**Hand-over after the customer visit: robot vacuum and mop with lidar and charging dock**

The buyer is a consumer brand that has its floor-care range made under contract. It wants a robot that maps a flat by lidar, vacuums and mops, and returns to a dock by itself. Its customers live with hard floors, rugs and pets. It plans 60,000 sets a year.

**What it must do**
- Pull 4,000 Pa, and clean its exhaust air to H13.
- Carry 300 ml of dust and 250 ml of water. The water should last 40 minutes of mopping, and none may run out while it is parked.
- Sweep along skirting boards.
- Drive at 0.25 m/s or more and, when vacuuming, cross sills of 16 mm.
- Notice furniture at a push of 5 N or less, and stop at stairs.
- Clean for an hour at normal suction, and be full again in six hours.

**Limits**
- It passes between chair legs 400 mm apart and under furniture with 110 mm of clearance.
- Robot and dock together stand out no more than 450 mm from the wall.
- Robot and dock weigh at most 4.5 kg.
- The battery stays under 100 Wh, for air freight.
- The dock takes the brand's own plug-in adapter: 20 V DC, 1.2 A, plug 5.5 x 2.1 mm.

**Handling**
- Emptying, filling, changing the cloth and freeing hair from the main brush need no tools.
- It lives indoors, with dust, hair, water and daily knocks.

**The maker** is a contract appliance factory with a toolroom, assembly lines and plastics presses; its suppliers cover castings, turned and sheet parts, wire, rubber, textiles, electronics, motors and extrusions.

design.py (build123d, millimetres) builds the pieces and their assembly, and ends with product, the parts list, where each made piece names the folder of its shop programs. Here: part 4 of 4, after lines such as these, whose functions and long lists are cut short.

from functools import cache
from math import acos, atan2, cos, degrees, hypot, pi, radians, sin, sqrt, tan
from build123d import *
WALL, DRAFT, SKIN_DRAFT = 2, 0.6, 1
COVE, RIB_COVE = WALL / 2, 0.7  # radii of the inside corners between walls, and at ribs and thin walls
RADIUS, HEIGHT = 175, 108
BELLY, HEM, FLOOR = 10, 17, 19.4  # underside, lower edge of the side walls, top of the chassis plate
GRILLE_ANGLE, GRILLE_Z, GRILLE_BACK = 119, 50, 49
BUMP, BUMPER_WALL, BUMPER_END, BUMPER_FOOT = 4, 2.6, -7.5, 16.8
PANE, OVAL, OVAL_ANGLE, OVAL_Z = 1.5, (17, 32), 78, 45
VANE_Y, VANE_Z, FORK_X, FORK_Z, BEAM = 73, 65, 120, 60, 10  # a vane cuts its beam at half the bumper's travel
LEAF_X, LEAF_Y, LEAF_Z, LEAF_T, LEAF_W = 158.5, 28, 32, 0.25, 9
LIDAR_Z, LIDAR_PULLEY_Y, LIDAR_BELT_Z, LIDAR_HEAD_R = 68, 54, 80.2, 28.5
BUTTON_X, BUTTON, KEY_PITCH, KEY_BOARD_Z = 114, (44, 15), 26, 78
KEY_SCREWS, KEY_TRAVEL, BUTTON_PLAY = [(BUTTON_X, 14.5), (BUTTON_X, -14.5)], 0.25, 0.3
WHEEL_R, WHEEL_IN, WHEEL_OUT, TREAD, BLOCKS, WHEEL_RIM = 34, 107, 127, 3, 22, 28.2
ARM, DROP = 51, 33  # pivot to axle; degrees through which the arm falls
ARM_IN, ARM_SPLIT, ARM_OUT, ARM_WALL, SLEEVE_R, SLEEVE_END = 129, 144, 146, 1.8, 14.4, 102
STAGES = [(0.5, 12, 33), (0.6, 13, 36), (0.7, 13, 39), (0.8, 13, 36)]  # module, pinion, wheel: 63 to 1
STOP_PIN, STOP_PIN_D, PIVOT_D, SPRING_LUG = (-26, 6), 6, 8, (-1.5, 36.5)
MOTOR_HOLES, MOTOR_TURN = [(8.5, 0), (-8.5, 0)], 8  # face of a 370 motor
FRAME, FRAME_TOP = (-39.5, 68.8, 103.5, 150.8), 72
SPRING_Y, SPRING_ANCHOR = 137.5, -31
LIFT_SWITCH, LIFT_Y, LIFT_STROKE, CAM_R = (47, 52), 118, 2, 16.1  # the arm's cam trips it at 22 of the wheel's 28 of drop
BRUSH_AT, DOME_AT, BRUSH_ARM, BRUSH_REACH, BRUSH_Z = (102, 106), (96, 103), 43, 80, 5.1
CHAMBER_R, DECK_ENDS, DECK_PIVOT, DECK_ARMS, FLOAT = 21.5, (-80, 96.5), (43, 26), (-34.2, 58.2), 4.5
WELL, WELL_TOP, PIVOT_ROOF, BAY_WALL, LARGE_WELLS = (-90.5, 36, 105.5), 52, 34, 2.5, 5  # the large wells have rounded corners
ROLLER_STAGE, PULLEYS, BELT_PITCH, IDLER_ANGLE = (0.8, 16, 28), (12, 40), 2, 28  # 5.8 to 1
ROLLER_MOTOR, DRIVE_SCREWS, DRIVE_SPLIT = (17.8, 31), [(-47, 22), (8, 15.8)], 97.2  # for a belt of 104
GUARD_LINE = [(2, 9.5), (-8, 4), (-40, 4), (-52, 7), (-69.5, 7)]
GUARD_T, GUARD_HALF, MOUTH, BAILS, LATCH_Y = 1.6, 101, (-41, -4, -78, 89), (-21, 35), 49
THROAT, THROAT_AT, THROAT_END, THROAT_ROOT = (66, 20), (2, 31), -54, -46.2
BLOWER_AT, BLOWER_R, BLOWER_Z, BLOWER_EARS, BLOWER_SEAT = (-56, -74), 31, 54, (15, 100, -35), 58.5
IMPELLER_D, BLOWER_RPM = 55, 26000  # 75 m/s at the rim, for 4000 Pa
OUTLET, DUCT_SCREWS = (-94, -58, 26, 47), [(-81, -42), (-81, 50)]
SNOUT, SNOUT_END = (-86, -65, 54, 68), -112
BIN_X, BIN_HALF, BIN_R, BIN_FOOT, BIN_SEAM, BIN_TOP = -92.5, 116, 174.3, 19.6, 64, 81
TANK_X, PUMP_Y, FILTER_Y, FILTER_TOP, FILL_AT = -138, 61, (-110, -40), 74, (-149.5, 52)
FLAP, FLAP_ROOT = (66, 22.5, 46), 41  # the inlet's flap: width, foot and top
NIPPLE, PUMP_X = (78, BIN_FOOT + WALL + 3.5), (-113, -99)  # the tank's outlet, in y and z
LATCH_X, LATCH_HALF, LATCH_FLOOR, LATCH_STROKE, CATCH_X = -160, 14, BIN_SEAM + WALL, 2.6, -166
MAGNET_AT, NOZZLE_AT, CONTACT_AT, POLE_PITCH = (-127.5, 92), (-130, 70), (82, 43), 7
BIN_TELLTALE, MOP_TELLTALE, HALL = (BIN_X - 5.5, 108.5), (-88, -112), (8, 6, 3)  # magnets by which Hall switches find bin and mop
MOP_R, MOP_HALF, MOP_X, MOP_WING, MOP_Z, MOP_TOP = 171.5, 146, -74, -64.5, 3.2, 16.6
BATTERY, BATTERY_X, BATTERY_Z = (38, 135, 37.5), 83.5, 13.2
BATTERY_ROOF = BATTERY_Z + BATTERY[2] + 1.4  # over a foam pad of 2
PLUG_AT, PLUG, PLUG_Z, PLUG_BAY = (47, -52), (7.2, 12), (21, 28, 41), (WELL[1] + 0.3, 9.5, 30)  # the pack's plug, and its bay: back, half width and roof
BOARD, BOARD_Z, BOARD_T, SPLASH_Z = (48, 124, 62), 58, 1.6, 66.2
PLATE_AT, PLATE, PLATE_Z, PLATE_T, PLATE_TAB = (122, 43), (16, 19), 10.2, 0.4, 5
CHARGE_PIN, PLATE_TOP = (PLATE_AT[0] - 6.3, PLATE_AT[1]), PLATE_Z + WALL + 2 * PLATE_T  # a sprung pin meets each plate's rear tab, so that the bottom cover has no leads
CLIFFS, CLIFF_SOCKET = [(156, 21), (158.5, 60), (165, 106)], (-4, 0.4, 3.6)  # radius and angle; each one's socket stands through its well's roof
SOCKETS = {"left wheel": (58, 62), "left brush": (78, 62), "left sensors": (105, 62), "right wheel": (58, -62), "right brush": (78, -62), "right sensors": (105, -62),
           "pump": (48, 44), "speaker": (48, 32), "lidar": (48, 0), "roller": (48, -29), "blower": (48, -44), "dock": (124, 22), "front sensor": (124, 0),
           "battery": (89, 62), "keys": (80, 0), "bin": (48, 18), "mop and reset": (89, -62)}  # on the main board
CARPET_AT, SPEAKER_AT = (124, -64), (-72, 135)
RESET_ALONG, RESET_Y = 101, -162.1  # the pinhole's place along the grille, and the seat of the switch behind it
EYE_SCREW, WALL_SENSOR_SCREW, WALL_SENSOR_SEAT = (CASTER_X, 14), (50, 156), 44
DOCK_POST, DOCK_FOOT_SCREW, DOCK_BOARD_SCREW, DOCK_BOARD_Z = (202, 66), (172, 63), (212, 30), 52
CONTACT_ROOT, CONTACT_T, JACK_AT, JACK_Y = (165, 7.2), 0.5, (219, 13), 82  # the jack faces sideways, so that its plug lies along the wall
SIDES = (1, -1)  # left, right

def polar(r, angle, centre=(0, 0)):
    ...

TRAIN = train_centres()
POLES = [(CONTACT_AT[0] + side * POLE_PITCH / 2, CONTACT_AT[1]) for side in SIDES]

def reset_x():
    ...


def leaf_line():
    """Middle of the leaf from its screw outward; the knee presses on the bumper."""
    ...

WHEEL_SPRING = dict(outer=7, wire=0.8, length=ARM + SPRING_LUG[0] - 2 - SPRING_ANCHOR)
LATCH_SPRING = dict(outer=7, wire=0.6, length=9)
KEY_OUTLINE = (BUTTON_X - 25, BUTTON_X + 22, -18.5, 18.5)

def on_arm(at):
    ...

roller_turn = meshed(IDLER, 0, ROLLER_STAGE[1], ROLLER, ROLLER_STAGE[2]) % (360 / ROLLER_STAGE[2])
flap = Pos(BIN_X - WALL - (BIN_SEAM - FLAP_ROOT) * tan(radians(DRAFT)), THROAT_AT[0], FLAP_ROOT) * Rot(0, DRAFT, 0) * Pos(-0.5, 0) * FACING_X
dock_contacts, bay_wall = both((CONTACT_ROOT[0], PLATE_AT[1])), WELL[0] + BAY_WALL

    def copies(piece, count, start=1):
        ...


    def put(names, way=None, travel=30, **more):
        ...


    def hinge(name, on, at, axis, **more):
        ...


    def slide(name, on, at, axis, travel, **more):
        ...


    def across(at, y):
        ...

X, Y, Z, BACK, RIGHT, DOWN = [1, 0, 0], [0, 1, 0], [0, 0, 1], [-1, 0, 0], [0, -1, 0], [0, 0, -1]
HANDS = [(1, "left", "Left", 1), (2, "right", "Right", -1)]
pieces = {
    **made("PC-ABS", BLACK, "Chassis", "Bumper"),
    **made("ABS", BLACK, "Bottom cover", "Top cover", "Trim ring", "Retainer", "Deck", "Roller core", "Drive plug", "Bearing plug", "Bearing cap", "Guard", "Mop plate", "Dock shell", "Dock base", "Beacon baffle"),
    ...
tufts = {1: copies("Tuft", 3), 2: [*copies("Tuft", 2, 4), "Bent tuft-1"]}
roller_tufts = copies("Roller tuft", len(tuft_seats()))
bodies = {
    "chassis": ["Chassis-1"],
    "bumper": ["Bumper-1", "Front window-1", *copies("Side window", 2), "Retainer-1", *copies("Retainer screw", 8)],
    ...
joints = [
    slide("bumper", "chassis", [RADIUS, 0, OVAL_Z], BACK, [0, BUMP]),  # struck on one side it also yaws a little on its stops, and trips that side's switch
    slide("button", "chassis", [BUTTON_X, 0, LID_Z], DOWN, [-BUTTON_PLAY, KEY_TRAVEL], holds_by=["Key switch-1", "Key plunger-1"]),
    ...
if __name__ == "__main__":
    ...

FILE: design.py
    stops = [
        {"joint": "bumper", "at": 0, "between": ["Bumper-1", "Chassis-1"]},
        {"joint": "bumper", "at": BUMP, "between": ["Bumper-1", "Chassis-1"]},
        {"joint": "button", "at": -BUTTON_PLAY, "between": ["Button-1", "Lid-1"]},
        {"joint": "button", "at": KEY_TRAVEL, "between": ["Key plunger-1", "Key switch-1"]},
        {"joint": "reset", "at": KEY_TRAVEL, "between": ["Reset plunger-1", "Reset switch-1"]},
        {"joint": "deck", "at": 0, "between": ["Deck-1", "Bottom cover-1"]},
        {"joint": "deck", "at": FLOAT, "between": ["Deck-1", "Chassis-1"]},
        {"joint": "latch", "at": 0, "between": ["Latch-1", "Latch washer-1"]},
        {"joint": "latch", "at": LATCH_STROKE, "between": ["Latch-1", "Bin top-1"]},
    ]
    couples = [
        {"follows": "idler", "drive": "roller", "ratio": -ROLLER_STAGE[2] / ROLLER_STAGE[1], "between": ["Idler-1", "Roller gear-1"]},
        {"follows": "roller rotor", "drive": "idler", "between": ["Motor pulley-1", "Idler-1"], "belt": "Belt-1"},
        {"follows": "lidar pulley", "drive": "lidar", "between": ["Lidar pulley-1", "Lidar head-1"], "belt": "Lidar belt-1"},
    ]
    drives = [
        {"joint": "roller", "by": ["Roller motor-1", "Roller rotor-1"], "rated": 0.06, "peak": 0.2, "speed": 8200},
        {"joint": "impeller", "by": ["Blower-1", "Impeller-1"], "rated": 0.0135, "peak": 0.03, "speed": 6 * BLOWER_RPM},
        {"joint": "lidar", "by": ["Lidar base-1", "Lidar pulley-1"], "rated": 0.004, "peak": 0.01, "speed": 1800},
    ]
    springs = [{"copy": "Latch spring-1", "from": ["bin", [LATCH_X, 0, LATCH_FLOOR]], "to": ["latch", [LATCH_X, 0, LATCH_FLOOR + LATCH_SPRING["length"]]]}]
    bends = [["Bellows-1", "Deck-1"]]
    limbs = [{"name": "flap", "of": "Flap-1", "box": [[-FLAP[0], FLAP[1] - FLAP_ROOT - 1, -1], [FLAP[0], 0, 1]], "at": list(flap.position), "axis": Y, "range": [0, 60]}]  # the air lifts it
    joins = [  # the plastics' welds are ultrasonic; lid, trim ring, rating plate and foam are glued by adhesive tape
        ["Rating plate-1", "Bottom cover-1", "glue"], ["Lid-1", "Top cover-1", "glue"], ["Trim ring-1", "Lid-1", "glue"], ["Turret cap-1", "Turret collar-1", "weld"],
        ["Front window-1", "Bumper-1", "glue"], ["Caster stem-1", "Caster shell-1", "press"], ["Caster pin-1", "Caster shell-1", "press"],
        ["Drive bearing outer-1", "Drive case-1", "press"], ["Drive bearing inner-1", "Roller gear-1", "press"],
        ["Motor pulley-1", "Roller rotor-1", "press"], ["Drive plug-1", "Roller core-1", "glue"], ["Bearing plug-1", "Roller core-1", "glue"],
        ["Roller pin-1", "Bearing plug-1", "glue"], ["End bearing inner-1", "Roller pin-1", "press"], ["End bearing outer-1", "Bearing cap-1", "glue"],
        ["Guard-1", "Deck-1", "snap"], ["Lip-1", "Guard-1", "glue"], ["Bellows-1", "Duct wall-1", "glue"], ["Inlet gasket-1", "Duct wall-1", "glue"],
        ["Outlet gasket-1", "Duct wall-1", "glue"], ["Exhaust duct-1", "Blower-1", "glue"], ["Silencer-1", "Chassis-1", "glue"],
        ["Carpet sensor-1", "Chassis-1", "glue"], ["Speaker-1", "Chassis-1", "glue"], ["Bin top-1", "Bin-1", "weld"], ["Lid seal-1", "Bin lid-1", "glue"],
        ["Fill plug-1", "Bin top-1", "press"], ["Pump-1", "Bin-1", "glue"], ["Flap-1", "Bin-1", "glue"], ["Filter gasket-1", "H13 filter-1", "glue"],
        ["Battery pad-1", "Chassis-1", "glue"], ["Battery socket-1", "Chassis-1", "glue"],
        ["Mop pin-1", "Mop plate-1", "press"], ["Cloth backing-1", "Cloth-1", "sew"], ["Hem-1", "Cloth backing-1", "sew"],
        ["Telltale magnet-1", "Bin-1", "glue"], ["Telltale magnet-2", "Mop plate-1", "glue"], ["Reset switch-1", "Chassis-1", "glue"],
        ["Dock window-1", "Dock shell-1", "glue"], ["Light pipe-1", "Dock shell-1", "glue"],
        *([sensor, "Chassis-1", "glue"] for sensor in copies("Cliff sensor", 6) + copies("Hall switch", 2)),
        *([pad_, "Dock base-1", "glue"] for pad_ in copies("Dock pad", 4)), *([tuft_, "Roller core-1", "press"] for tuft_ in roller_tufts),
    ]
    modules, followers = [], []
    for n, hand, Hand, side in HANDS:
        own = lambda *names: [f"{name}-{n}" for name in names]
        arm, cover, frame, out, inward = f"{Hand} arm-1", f"{Hand} arm cover-1", f"{Hand} wheel frame-1", [0, side, 0], [0, -side, 0]
        pins, arm_screws, motor_screws = copies("Gear pin", 3, 3 * n - 2), copies("Arm screw", 3, 3 * n - 2), copies("Wheel motor screw", 2, 2 * n - 1)
        train = [(f"{hand} rotor", "Motor pinion"), (f"{hand} first gear", "First gear"), (f"{hand} second gear", "Second gear"), (f"{hand} third gear", "Third gear"), (f"{hand} wheel", "Axle gear")]
        bodies |= {f"{hand} arm": [arm, cover, *pins, *arm_screws, *motor_screws, *own("Wheel motor", "Axle bush")], **{body: own(gear) for body, gear in train},
                   f"{hand} brush": [*own("Side brush", "Brush hub", "Brush shaft", "Brush screw"), *tufts[n]], f"{hand} plunger": own("Lift plunger")}
        bodies[f"{hand} rotor"] += own("Wheel rotor")
        bodies[f"{hand} wheel"] += own("Axle", "Wheel", "Tyre")
        joints += [hinge(f"{hand} arm", "chassis", across((ARM, WHEEL_R), side * SPRING_Y), RIGHT, range=[0, DROP], lifted=True),
                   *(hinge(body, f"{hand} arm", across(on_arm(at), side * SPRING_Y), Y) for (body, _), at in zip(train, TRAIN)),
                   hinge(f"{hand} brush", "chassis", [BRUSH_AT[0], side * BRUSH_AT[1], FLOOR], [0, 0, -side]),
                   slide(f"{hand} plunger", "chassis", across((ARM, LIFT_SWITCH[1]), side * LIFT_Y), Z, [0, LIFT_STROKE])]
        followers += [{"joint": f"{hand} plunger", "between": [f"Lift plunger-{n}", arm], "toward": -1}]
        stops += [{"joint": f"{hand} arm", "at": 0, "between": [cover, frame]}, {"joint": f"{hand} arm", "at": DROP, "between": [cover, "Chassis-1"]}]
        couples += [{"follows": fast[0], "drive": slow[0], "ratio": -wheel / pinion, "between": own(fast[1], slow[1])}
                    for fast, slow, (_, pinion, wheel) in list(zip(train, train[1:], STAGES))[::-1]]
        drives += [{"joint": f"{hand} wheel", "by": own("Wheel motor", "Wheel rotor"), "rated": 0.2, "peak": 0.6, "speed": 490},
                   {"joint": f"{hand} brush", "by": own("Brush motor", "Brush shaft"), "rated": 0.03, "peak": 0.1, "speed": 960}]
        spring_z = WHEEL_R + SPRING_LUG[1]
        springs += [{"copy": f"Wheel spring-{n}", "from": ["chassis", [SPRING_ANCHOR, side * SPRING_Y, spring_z]], "to": [f"{hand} arm", [SPRING_ANCHOR + WHEEL_SPRING["length"], side * SPRING_Y, spring_z]]},
                    {"copy": f"Bumper spring-{n}", "from": ["chassis", [LEAF_X, side * LEAF_Y, LEAF_Z]], "to": ["bumper", [LEAF_X + leaf_line()[2][0], side * (LEAF_Y + leaf_line()[2][1]), LEAF_Z]]}]
        bends += [[f"Dock contact-{n}", f"Charge plate-{n}"], *([tuft_, "Dock shell-1"] for tuft_ in tufts[n])]
        joins += [*([pressed, arm, "press"] for pressed in own("Axle bush") + pins), [*own("Motor pinion", "Wheel rotor"), "press"], [*own("Axle gear", "Axle"), "press"],
                  [*own("Wheel", "Axle"), "press"], [*own("Tyre", "Wheel"), "overmould"], *([f"Side brush-{n}", insert, "overmould"] for insert in own("Brush hub") + tufts[n]),
                  [f"Lift switch-{n}", frame, "glue"], [f"Charge plate-{n}", "Bottom cover-1", "stake"], [f"Side window-{n}", "Bumper-1", "glue"], [f"Key switch-{n}", "Key board-1", "solder"],
                  [f"Blade-{n}", "Roller core-1", "overmould"], [f"Bail-{n}", "Guard-1", "glue"], [f"Charge pin-{n}", "Chassis-1", "glue"],
                  [f"Bin magnet-{n}", "Bin-1", "glue"], [f"Mop magnet-{n}", "Mop plate-1", "glue"],
                  [f"Hook tape-{n}", "Mop plate-1", "glue"], [f"Loop tape-{n}", "Cloth backing-1", "sew"], [f"Pump pin-{n}", "Duct wall-1", "glue"], [f"Pump pad-{n}", "Bin-1", "glue"]]
        modules += [
            {"group": f"{hand} wheel", "steps": [put(f"Wheel-{n}"), put(f"Tyre-{n}", in_place="poured")]},
            {"group": f"{hand} module", "steps": [
                put(arm), put(own("Wheel motor", "Wheel rotor"), inward, 45), put(motor_screws, out), put([f"Axle bush-{n}", *pins], out), put(f"Motor pinion-{n}", out),
                put(own("First gear", "Third gear"), out), put(f"Second gear-{n}", out), put(f"Axle-{n}", out, 45), put(f"Axle gear-{n}", out), put(cover, out), put(arm_screws, out),
                put(f"@{hand} wheel", inward, 40)]},
            {"group": f"{hand} brush", "steps": [put(own("Brush hub") + tufts[n]), put(f"Side brush-{n}", in_place="poured")]},
        ]

    row = len(roller_tufts) // 2
    order = [
        *modules,
        {"group": "roller", "steps": [
            put("Roller core-1"), put(copies("Blade", 2), in_place="poured"),
            put(roller_tufts[:row], across(polar(1, roller_turn), 0)), put(roller_tufts[row:], across(polar(-1, roller_turn), 0)), put("Drive plug-1", RIGHT), put("Bearing plug-1", Y), put("Roller pin-1", Y),
            put(["End bearing inner-1", "End bearing outer-1"], Y), put("Bearing cap-1", Y)]},
        {"group": "guard", "steps": [put("Guard-1"), put(copies("Bail", 2), DOWN), put("Lip-1", BACK)]},
        {"group": "drive", "steps": [
            put("Drive case-1"), put(["Drive bearing outer-1", "Drive bearing inner-1"], RIGHT), put("Idler pin-1", RIGHT), put(["Roller motor-1", "Roller rotor-1"], Y),
            put(copies("Roller motor screw", 2), RIGHT), put("Roller gear-1", RIGHT), put(["Idler-1", "Motor pulley-1"], RIGHT), put("Belt-1", RIGHT), put("Drive cover-1", RIGHT)]},
        {"group": "duct", "steps": [put("Duct wall-1"), put(["Inlet gasket-1", "Outlet gasket-1"], BACK), put(copies("Pump pin", 2), X), put("Bellows-1", X)]},
        {"group": "deck", "steps": [put("Deck-1"), put("@drive", RIGHT, 60), put(copies("Drive screw", 2), RIGHT), put("@duct", BACK)]},
        {"group": "underside", "steps": [put("Bottom cover-1"), put([*copies("Charge plate", 2), "Rating plate-1"], DOWN)]},
        {"group": "caster", "steps": [put("Caster shell-1"), put("Caster stem-1", Z), put("Caster roller-1", DOWN), put("Caster pin-1", Y, 40)]},
        {"group": "bumper", "steps": [put("Bumper-1"), put("Front window-1", X, 80), put("Side window-1", [*polar(-1, OVAL_ANGLE), 0]), put("Side window-2", [*polar(-1, -OVAL_ANGLE), 0])]},
        {"group": "keys", "steps": [put("Key board-1"), put(["Key switch-1", "Key plunger-1"], Z), put(["Key switch-2", "Key plunger-2"], Z)]},
        {"group": "turret", "steps": [put("Turret collar-1"), put("Turret cap-1", Z)]},
        {"group": "top", "steps": [put("Top cover-1"), put("@keys", DOWN), put(copies("Key board screw", 2), DOWN), put("@turret", Z), put(copies("Turret screw", 2), Z),
                                   put("Button-1", Z), put("Lid-1", Z), put("Trim ring-1", Z)]},
        {"group": "lidar", "steps": [put(["Lidar base-1", "Lidar head-1", "Lidar pulley-1"]), put("Lidar belt-1", in_place="wound")]},
        {"group": "blower", "steps": [put(["Blower-1", "Impeller-1"]), put("Exhaust duct-1", RIGHT)]},
        {"group": "bin lid", "steps": [put("Bin lid-1"), put("Lid seal-1", DOWN)]},
        {"group": "filter", "steps": [put("H13 filter-1"), put("Filter gasket-1", X)]},
        {"group": "screen", "steps": [put("Screen-1"), put("Foam filter-1", X)]},
        {"group": "bin", "steps": [
            put("Bin-1"), put(copies("Bin magnet", 2), DOWN), put(copies("Pump pad", 2), X), put(["Pump-1", "Flap-1", "Telltale magnet-1"], Z, 50), put("Bin top-1", Z), put("Latch spring-1", Z), put("Latch-1", Z), put("Latch washer-1", Z),
            put("Latch screw-1", Z), put("Fill plug-1", Z), put("@filter", Z, 70), put("@screen", Z, 70), put("@bin lid", Z)]},
        {"group": "cloth", "steps": [put("Cloth backing-1"), put("Cloth-1", DOWN), put("Hem-1", X), put(["Loop tape-1", "Hook tape-1"], Z), put(["Loop tape-2", "Hook tape-2"], Z)]},
        {"group": "mop", "steps": [put("Mop plate-1"), put([*copies("Mop magnet", 2), "Telltale magnet-2"], Z), put("Mop roller-1", DOWN), put("Mop pin-1", Y, 80), put("@cloth", Y, 2 * MOP_HALF + 10)]},
        {"group": "dock shell", "steps": [put("Dock shell-1"), put("Dock window-1", BACK, 40), put("Light pipe-1", DOWN, 100)]},
        {"group": "dock", "steps": [
            put("Dock base-1"), put("Jack-1", Y), put("Jack nut-1", RIGHT), put(copies("Dock contact", 2), Z), put(copies("Contact screw", 2), Z), put("Dock board-1", Z, 50),
            put("Beacon baffle-1", Z), put(copies("Dock board screw", 2), Z), put("@dock shell", Z, 100), put([*copies("Dock screw", 2), *copies("Dock foot screw", 2)], DOWN, 100), put(copies("Dock pad", 4), DOWN)]},
        put("Chassis-1"),
        put([*copies("Cliff sensor", 6), *copies("Charge pin", 2), "Battery socket-1"], DOWN, 45),  # all that is wired goes in while the top is open
        put(["Carpet sensor-1", "Speaker-1", "Silencer-1", *copies("Hall switch", 2)], Z, 70), put(["Reset switch-1", "Reset plunger-1"], RIGHT),
        put(copies("Bumper spring", 2), X), put(copies("Spring screw", 2), X),
        put("@caster", DOWN, 40), put("Caster clip-1", BACK, 10),
        put(["@left module"], Z, 90), put(["@right module"], Z, 90), put(["Left wheel frame-1", "Right wheel frame-1"], Z, 70), put(copies("Frame screw", 6), Z, 60),
        put(["Lift switch-1", "Lift plunger-1"], Z), put(["Lift switch-2", "Lift plunger-2"], Z), put(copies("Wheel spring", 2), Z),
        put(["Brush motor-1", "Brush shaft-1"], Z, 80), put(["Brush motor-2", "Brush shaft-2"], Z, 80), put(copies("Brush motor screw", 4), Z, 60),
        put("@deck", DOWN, 50), put(copies("Duct screw", 2), Z),
        put(["Blower gasket-1", *copies("Blower pad", 3)], Z), put("@blower", Z), put(copies("Blower pad", 3, 4), Z), put(copies("Blower washer", 3), Z), put(copies("Blower screw", 3), Z),
        put(["Front sensor-1", *copies("Wall sensor", 2)], Z, 45), put([*copies("Front sensor screw", 2), *copies("Wall sensor screw", 2)], Z, 45),
        put(copies("Bump switch", 2), Z), put(copies("Switch screw", 2), Z),
        put("Main board-1", Z), put("Splash cover-1", Z), put(copies("Board screw", 4), Z), put("@lidar", Z), put(copies("Lidar screw", 4), Z),
        put("@bin", BACK, 100), put("@bumper", Z, 70), put("@top", Z, 70), put(copies("Top screw", 8), DOWN, 70),
        put("Battery pad-1", DOWN, 45), put("Battery-1", DOWN, 45), put("Battery plug-1", DOWN), put("@underside", DOWN), put(copies("Bottom screw", 6), DOWN),
        put("Retainer-1", DOWN), put(copies("Retainer screw", 8), DOWN),
        put("@roller", path=[[0, 4, 0], [0, 0, -45]]), put("@guard", DOWN, turn={"at": [GUARD_LINE[0][0], 0, GUARD_LINE[0][1] + GUARD_T], "axis": RIGHT, "angle": 12}),
        put("@left brush", DOWN), put("@right brush", DOWN), put(copies("Brush screw", 2), DOWN),
        put("@mop", DOWN), put("@dock", X, 80),
    ]

    def lead(d, colour, *corners, on="chassis", start=None):
        """A lead along straight runs with round bends; start: the moving body that carries its first end."""
        points, radius = [Vector(corner) for corner in corners], 3.3 * d
        ways = [(b - a).normalized() for a, b in zip(points, points[1:])]
        stations = [(points[0], ways[0])]
        for corner, before, after in zip(points[1:], ways, ways[1:]):
            reach = radius * tan(radians(before.get_angle(after)) / 2)
            stations += [(corner - before * reach, before), (corner + after * reach, after)]
        stations += [(points[-1], ways[-1])]
        stations = [(at, way) for (at, way), last in zip(stations, [None, *stations]) if last is None or (at - last[0]).dot(way) > 1]
        through = [[start if start and not k else on, [round(v, 2) for v in at], [round(v, 3) for v in way]] for k, (at, way) in enumerate(stations)]
        return {"d": d, "finish": f"{colour} rubber", "through": through}

    def twin(d, shift, *corners, poles=((), ()), **more):
        """A red and a black lead side by side; poles: where each of them starts, if they start apart."""
        return [lead(d, colour, *pole, *(Vector(corner) + Vector(shift) * (way * d / 2) for corner in corners), **more) for colour, way, pole in zip(("red", "black"), SIDES, poles)]

    # Rails: 14.4 V from the pack, fused at 8 A, through a main switch that the start key closes and the controller holds; 5 V 2 A from its
    #   step-down converter; 3.3 V 0.8 A from a regulator on that. The sensors' 5 V and 3.3 V are switched off at rest.
    # Charging: 20 V 1.2 A from the dock's adapter by jack, dock board, contacts, charge plates and sprung pins to a charger chip, which feeds
    #   the pack ahead of the main switch with 1.1 A to 16.8 V, watches its thermistor, and needs no controller.
    # 14.4 V: wheel motors, 1 A at peak, on a DRV8871 each, their encoders in the same six-core lead; roller motor, 2.5 A at peak, and brush
    #   motors, 0.4 A each, on low-side switches with shunts and freewheel diodes; blower, 3.1 A, with its own driver, PWM and speed lines.
    # 5 V: lidar 0.4 A, front sensor 0.2 A, speaker amplifier 0.2 A, pump 0.1 A on a low-side switch, by spring pins into the bin.
    # 3.3 V: controller, mapping computer with Wi-Fi, gyro, key board, the Hall switches of bin and mop, and a harness on each side to its cliff
    #   sensors, wall sensor, bump switch and lift switch (the carpet sensor on the right). No brakes: the drivers short the motors.
    #   Either key, a lift switch or a cliff sensor stops the drives; the blower runs only with the bin in, the pump only with the mop on.
    plug_z, over, loop_z = BOARD_Z + BOARD_T + 2.5, FRAME_TOP + 2.4, SPLASH_Z + 4.5
    plugged = lambda name, out=0, way=(0, 0): (SOCKETS[name][0] + out * way[0], SOCKETS[name][1] + out * way[1], plug_z)
    hose = lambda *corners: lead(3.5, "white", *corners, on="bin") | {"finish": "clear"}  # silicone, 2 x 3.5
    from_rear = lambda name, out=8: [plugged(name, out, (-1, 0)), plugged(name)]
    from_front = lambda name, out=14: [plugged(name, out, (1, 0)), plugged(name)]
    from_tail = [(78, MOP_TELLTALE[1], over), plugged("mop and reset", 12, (0, -1)), plugged("mop and reset")]
    cables = [
        *twin(1.8, RIGHT, (BLOWER_AT[0] + 15.8, BLOWER_AT[1], 71), (10, BLOWER_AT[1], 71), *from_rear("blower", 12)),
        *twin(1.5, RIGHT, (ROLLER_MOTOR[0], -40, 42), (ROLLER_MOTOR[0], -40, 56.5), (33, -38, 56.5), *from_rear("roller", 7), start="deck"),
        *twin(1.2, Y, (31, 0, LIDAR_Z - 2), (36, 0, LIDAR_Z - 2), *from_rear("lidar", 5)),
        *twin(1.2, RIGHT, (148, SOCKETS["front sensor"][1], 58), (148, SOCKETS["front sensor"][1], 65), *from_front("front sensor", 10)),
        *twin(1.2, (1, -1, 0), (KEY_OUTLINE[0], 0, KEY_BOARD_Z + 3), (84, 0, KEY_BOARD_Z + 3), (84, -45, loop_z), (68, -45, loop_z), (68, 40, loop_z), (SOCKETS["keys"][0], 40, loop_z),
              (*SOCKETS["keys"], loop_z), (*SOCKETS["keys"], plug_z + 1.7)),  # a loop of 200, by which the top cover is laid aside
        *twin(1, (0.75, 0.75, 0), (bay_wall + HALL[2] / 2, BIN_TELLTALE[1], FLOOR + COVE + HALL[0]), (bay_wall + HALL[2] / 2, BIN_TELLTALE[1], 56), (-68, 74, 56), (22, 74, 56), *from_rear("bin", 9)),
        *twin(1, Y, (bay_wall + COVE + HALL[0], MOP_TELLTALE[1], FLOOR + 1.5), (-56, MOP_TELLTALE[1], FLOOR + 1.5), (-56, MOP_TELLTALE[1], over), *from_tail),
        *twin(1.2, X, (reset_x(), RESET_Y - 2, GRILLE_Z + 3), (reset_x(), RESET_Y - 2, 62), (reset_x(), -157, over), (reset_x(), MOP_TELLTALE[1], over), *from_tail),
        *twin(1.2, Y, (-81, *CONTACT_AT), (-81, CONTACT_AT[0], 56), (26, CONTACT_AT[0], 56), *from_rear("pump"), poles=[[(WELL[0] + 4, *at)] for at in POLES]),
        *twin(1, (0.75, 0.75, 0), (SPEAKER_AT[0], SPEAKER_AT[1] - 13, FLOOR + 5), (SPEAKER_AT[0], SPEAKER_AT[1] - 13, 56), (-66, 78, 56), (22, 78, 56), *from_rear("speaker", 10)),
        lead(1.5, "blue", (*CARPET_AT, HEM + 8), (*CARPET_AT, 36), (109, -67, 36), (109, -77, 50), plugged("right sensors", 16, (0, -1)), plugged("right sensors")),
        *twin(1.2, (6, 0, 0), (-106, 100, 45), (-106, 100, BIN_FOOT + 17.4), poles=[[(BIN_X - 4, *at), (x, *at)] for x, at in zip((-102.4, -109.6), POLES)], on="bin"),
        hose((TANK_X + 8, *NIPPLE), (PUMP_X[0] - 5, *NIPPLE)),  # from the tank's nipple to the pump
        hose((-106, NOZZLE_AT[1], BIN_FOOT + 23), (-106, NOZZLE_AT[1], 66), (*NOZZLE_AT, 66), (*NOZZLE_AT, BIN_FOOT + 8)),  # and on to the nozzle
        *twin(1.6, X, (JACK_AT[0], JACK_Y - 13, JACK_AT[1]), (JACK_AT[0], 0, JACK_AT[1]), (JACK_AT[0], 0, DOCK_BOARD_Z), on="dock"),
    ]
    for shift, colour in ((-4, "red"), (0, "yellow"), (4, "black")):  # pack to its plug, and the socket to the board; yellow is the thermistor's
        x, y, on_board, under_board = PLUG_AT[0], PLUG_AT[1] - shift, SOCKETS["battery"][0] + shift, BATTERY_ROOF + WALL + 1.2
        cables += [lead(1.6, colour, (BATTERY_X - BATTERY[0] / 2, y, 27), (x + 11.5, y, 27), (x + 11.5, y, 15), (x, y, 15), (x, y, PLUG_Z[0])),
                   lead(1.6, colour, (x, y, PLUG_Z[2]), (x, y, under_board), (x + 15, y + 12, under_board), (on_board, y + 12, under_board), (on_board, 79, under_board),
                        (on_board, 79, 67), (on_board, BOARD[2], 64))]
    for n, hand, Hand, side in HANDS:
        sided = lambda *corners: [(x, side * y, z) for x, y, z in corners]
        from_side = lambda name, out: [plugged(f"{hand} {name}", out, (0, side)), plugged(f"{hand} {name}")]
        harness, (motor_x, motor_z) = from_side("sensors", 16), on_arm(polar(14, MOTOR_TURN))
        over_frame = sided((80, 118, over), (102, 96, 66))
        nose, flank, tail = (polar(r + sum(CLIFF_SOCKET[:2]) / 2, angle) for r, angle in CLIFFS)
        cables += [
            *twin(1.8, X, *sided((motor_x, ARM_IN - 37, motor_z), (motor_x + 2, 76, motor_z), (motor_x + 2, 86, plug_z + 4)), *from_side("wheel", 9), start=f"{hand} arm"),
            *twin(1.3, (0.75 * side, -0.75, 0), *sided((91, 87, FLOOR + 33), (91, 87, plug_z - 2), (78, 85, plug_z)), *from_side("brush", 9)),
            lead(1.5, "blue", *sided((FORK_X - 3, VANE_Y, FORK_Z + 1)), *from_side("sensors", VANE_Y - BOARD[2])),
            lead(1.5, "white", *sided((*nose, HEM + 13), (*nose, 36), (128, 64, 36), (109, 66, 36), (109, 77, 50)), *harness),
            lead(1.5, "white", *sided((*flank, HEM + 13), (*flank, 66), (102, 100, 66)), *harness),
            lead(1.5, "white", *sided((*tail, HEM + 13), (*tail, over), (tail[0], 118, over)), *over_frame, *harness),
            lead(1.5, "green", *sided((35, 159, WALL_SENSOR_SEAT + 12), (35, 159, 64), (63, 155, 64), (73, 147, 64), (73, 128, 64), (102, 100, 66)), *harness),
            *twin(1.2, X, *sided((LIFT_SWITCH[0], LIFT_Y, LIFT_SWITCH[1] + 6.5), (LIFT_SWITCH[0], LIFT_Y, over)), *over_frame, *harness),
            lead(1.6, "red" if side > 0 else "black", *sided((*CHARGE_PIN, FLOOR + 5), (*CHARGE_PIN, 36), (128, 46, 52), (138, 46, plug_z)), *from_front("dock")),
            lead(1.6, "red" if side > 0 else "black", *sided((CONTACT_ROOT[0] + 4, PLATE_AT[1], CONTACT_ROOT[1] + 0.3), (198, PLATE_AT[1], CONTACT_ROOT[1] + 0.3), (198, 30, 35), (198, 30, DOCK_BOARD_Z)), on="dock"),
        ]
    travel = 360

    working = lambda turns: {"lidar": 360 * (turns + 1), "roller": 480 * turns, "impeller": 600 * turns, "left brush": 360 * turns, "right brush": 360 * turns}
    product = {
        "name": "Robot vacuum and mop with lidar and charging dock",
        "yearly": 60000,
        "pieces": pieces, "bodies": bodies, "joins": joins, "joints": joints, "stops": stops, "couples": couples, "drives": drives, "springs": springs, "bends": bends, "limbs": limbs,
        "followers": followers, "cables": cables, "order": order,
        "tools": [{"on": "Bin-1", "at": [TANK_X - 10, 0, BIN_SEAM - 10], "payload_kg": 0.31}],
        "rolls": {"along": X, "wheels": [["left wheel", "Tyre-1"], ["right wheel", "Tyre-2"], ["caster roller", "Caster roller-1"]]},
        "show": [
            {"move": {"roll": -travel, "dock": travel, "lidar": 360, "caster": 180}, "seconds": 1.6},
            {"move": {"roll": -100, "dock": 100, "caster": 0, "deck": FLOAT, **working(3)}, "seconds": 3, "steady": True},
            {"move": {"bumper": BUMP, "deck": 0}, "seconds": 0.4},
            {"move": {"bumper": 0, "roll": 0, "dock": 0, "lidar": 360 * 5}, "seconds": 1},
        ],
        "spec": {
            "grams": 3920,
            "size": [405, None, HEIGHT], "volts": 14.4, "watts": 60,
            "flows": [{"of": "air", "in": [MOUTH[0] + 1, THROAT_AT[0], 7], "out": [BIN_X - 25, *THROAT_AT], "open": {"flap": 60}, "bore": 4},  # floor to dust chamber
                      {"of": "air", "in": [BIN_X - 1, sum(OUTLET[:2]) / 2, sum(OUTLET[2:]) / 2], "out": [sum(SNOUT[:2]) / 2, SNOUT_END - 18, sum(SNOUT[2:]) / 2], "bore": 6}],  # filters to exhaust
        },
    }
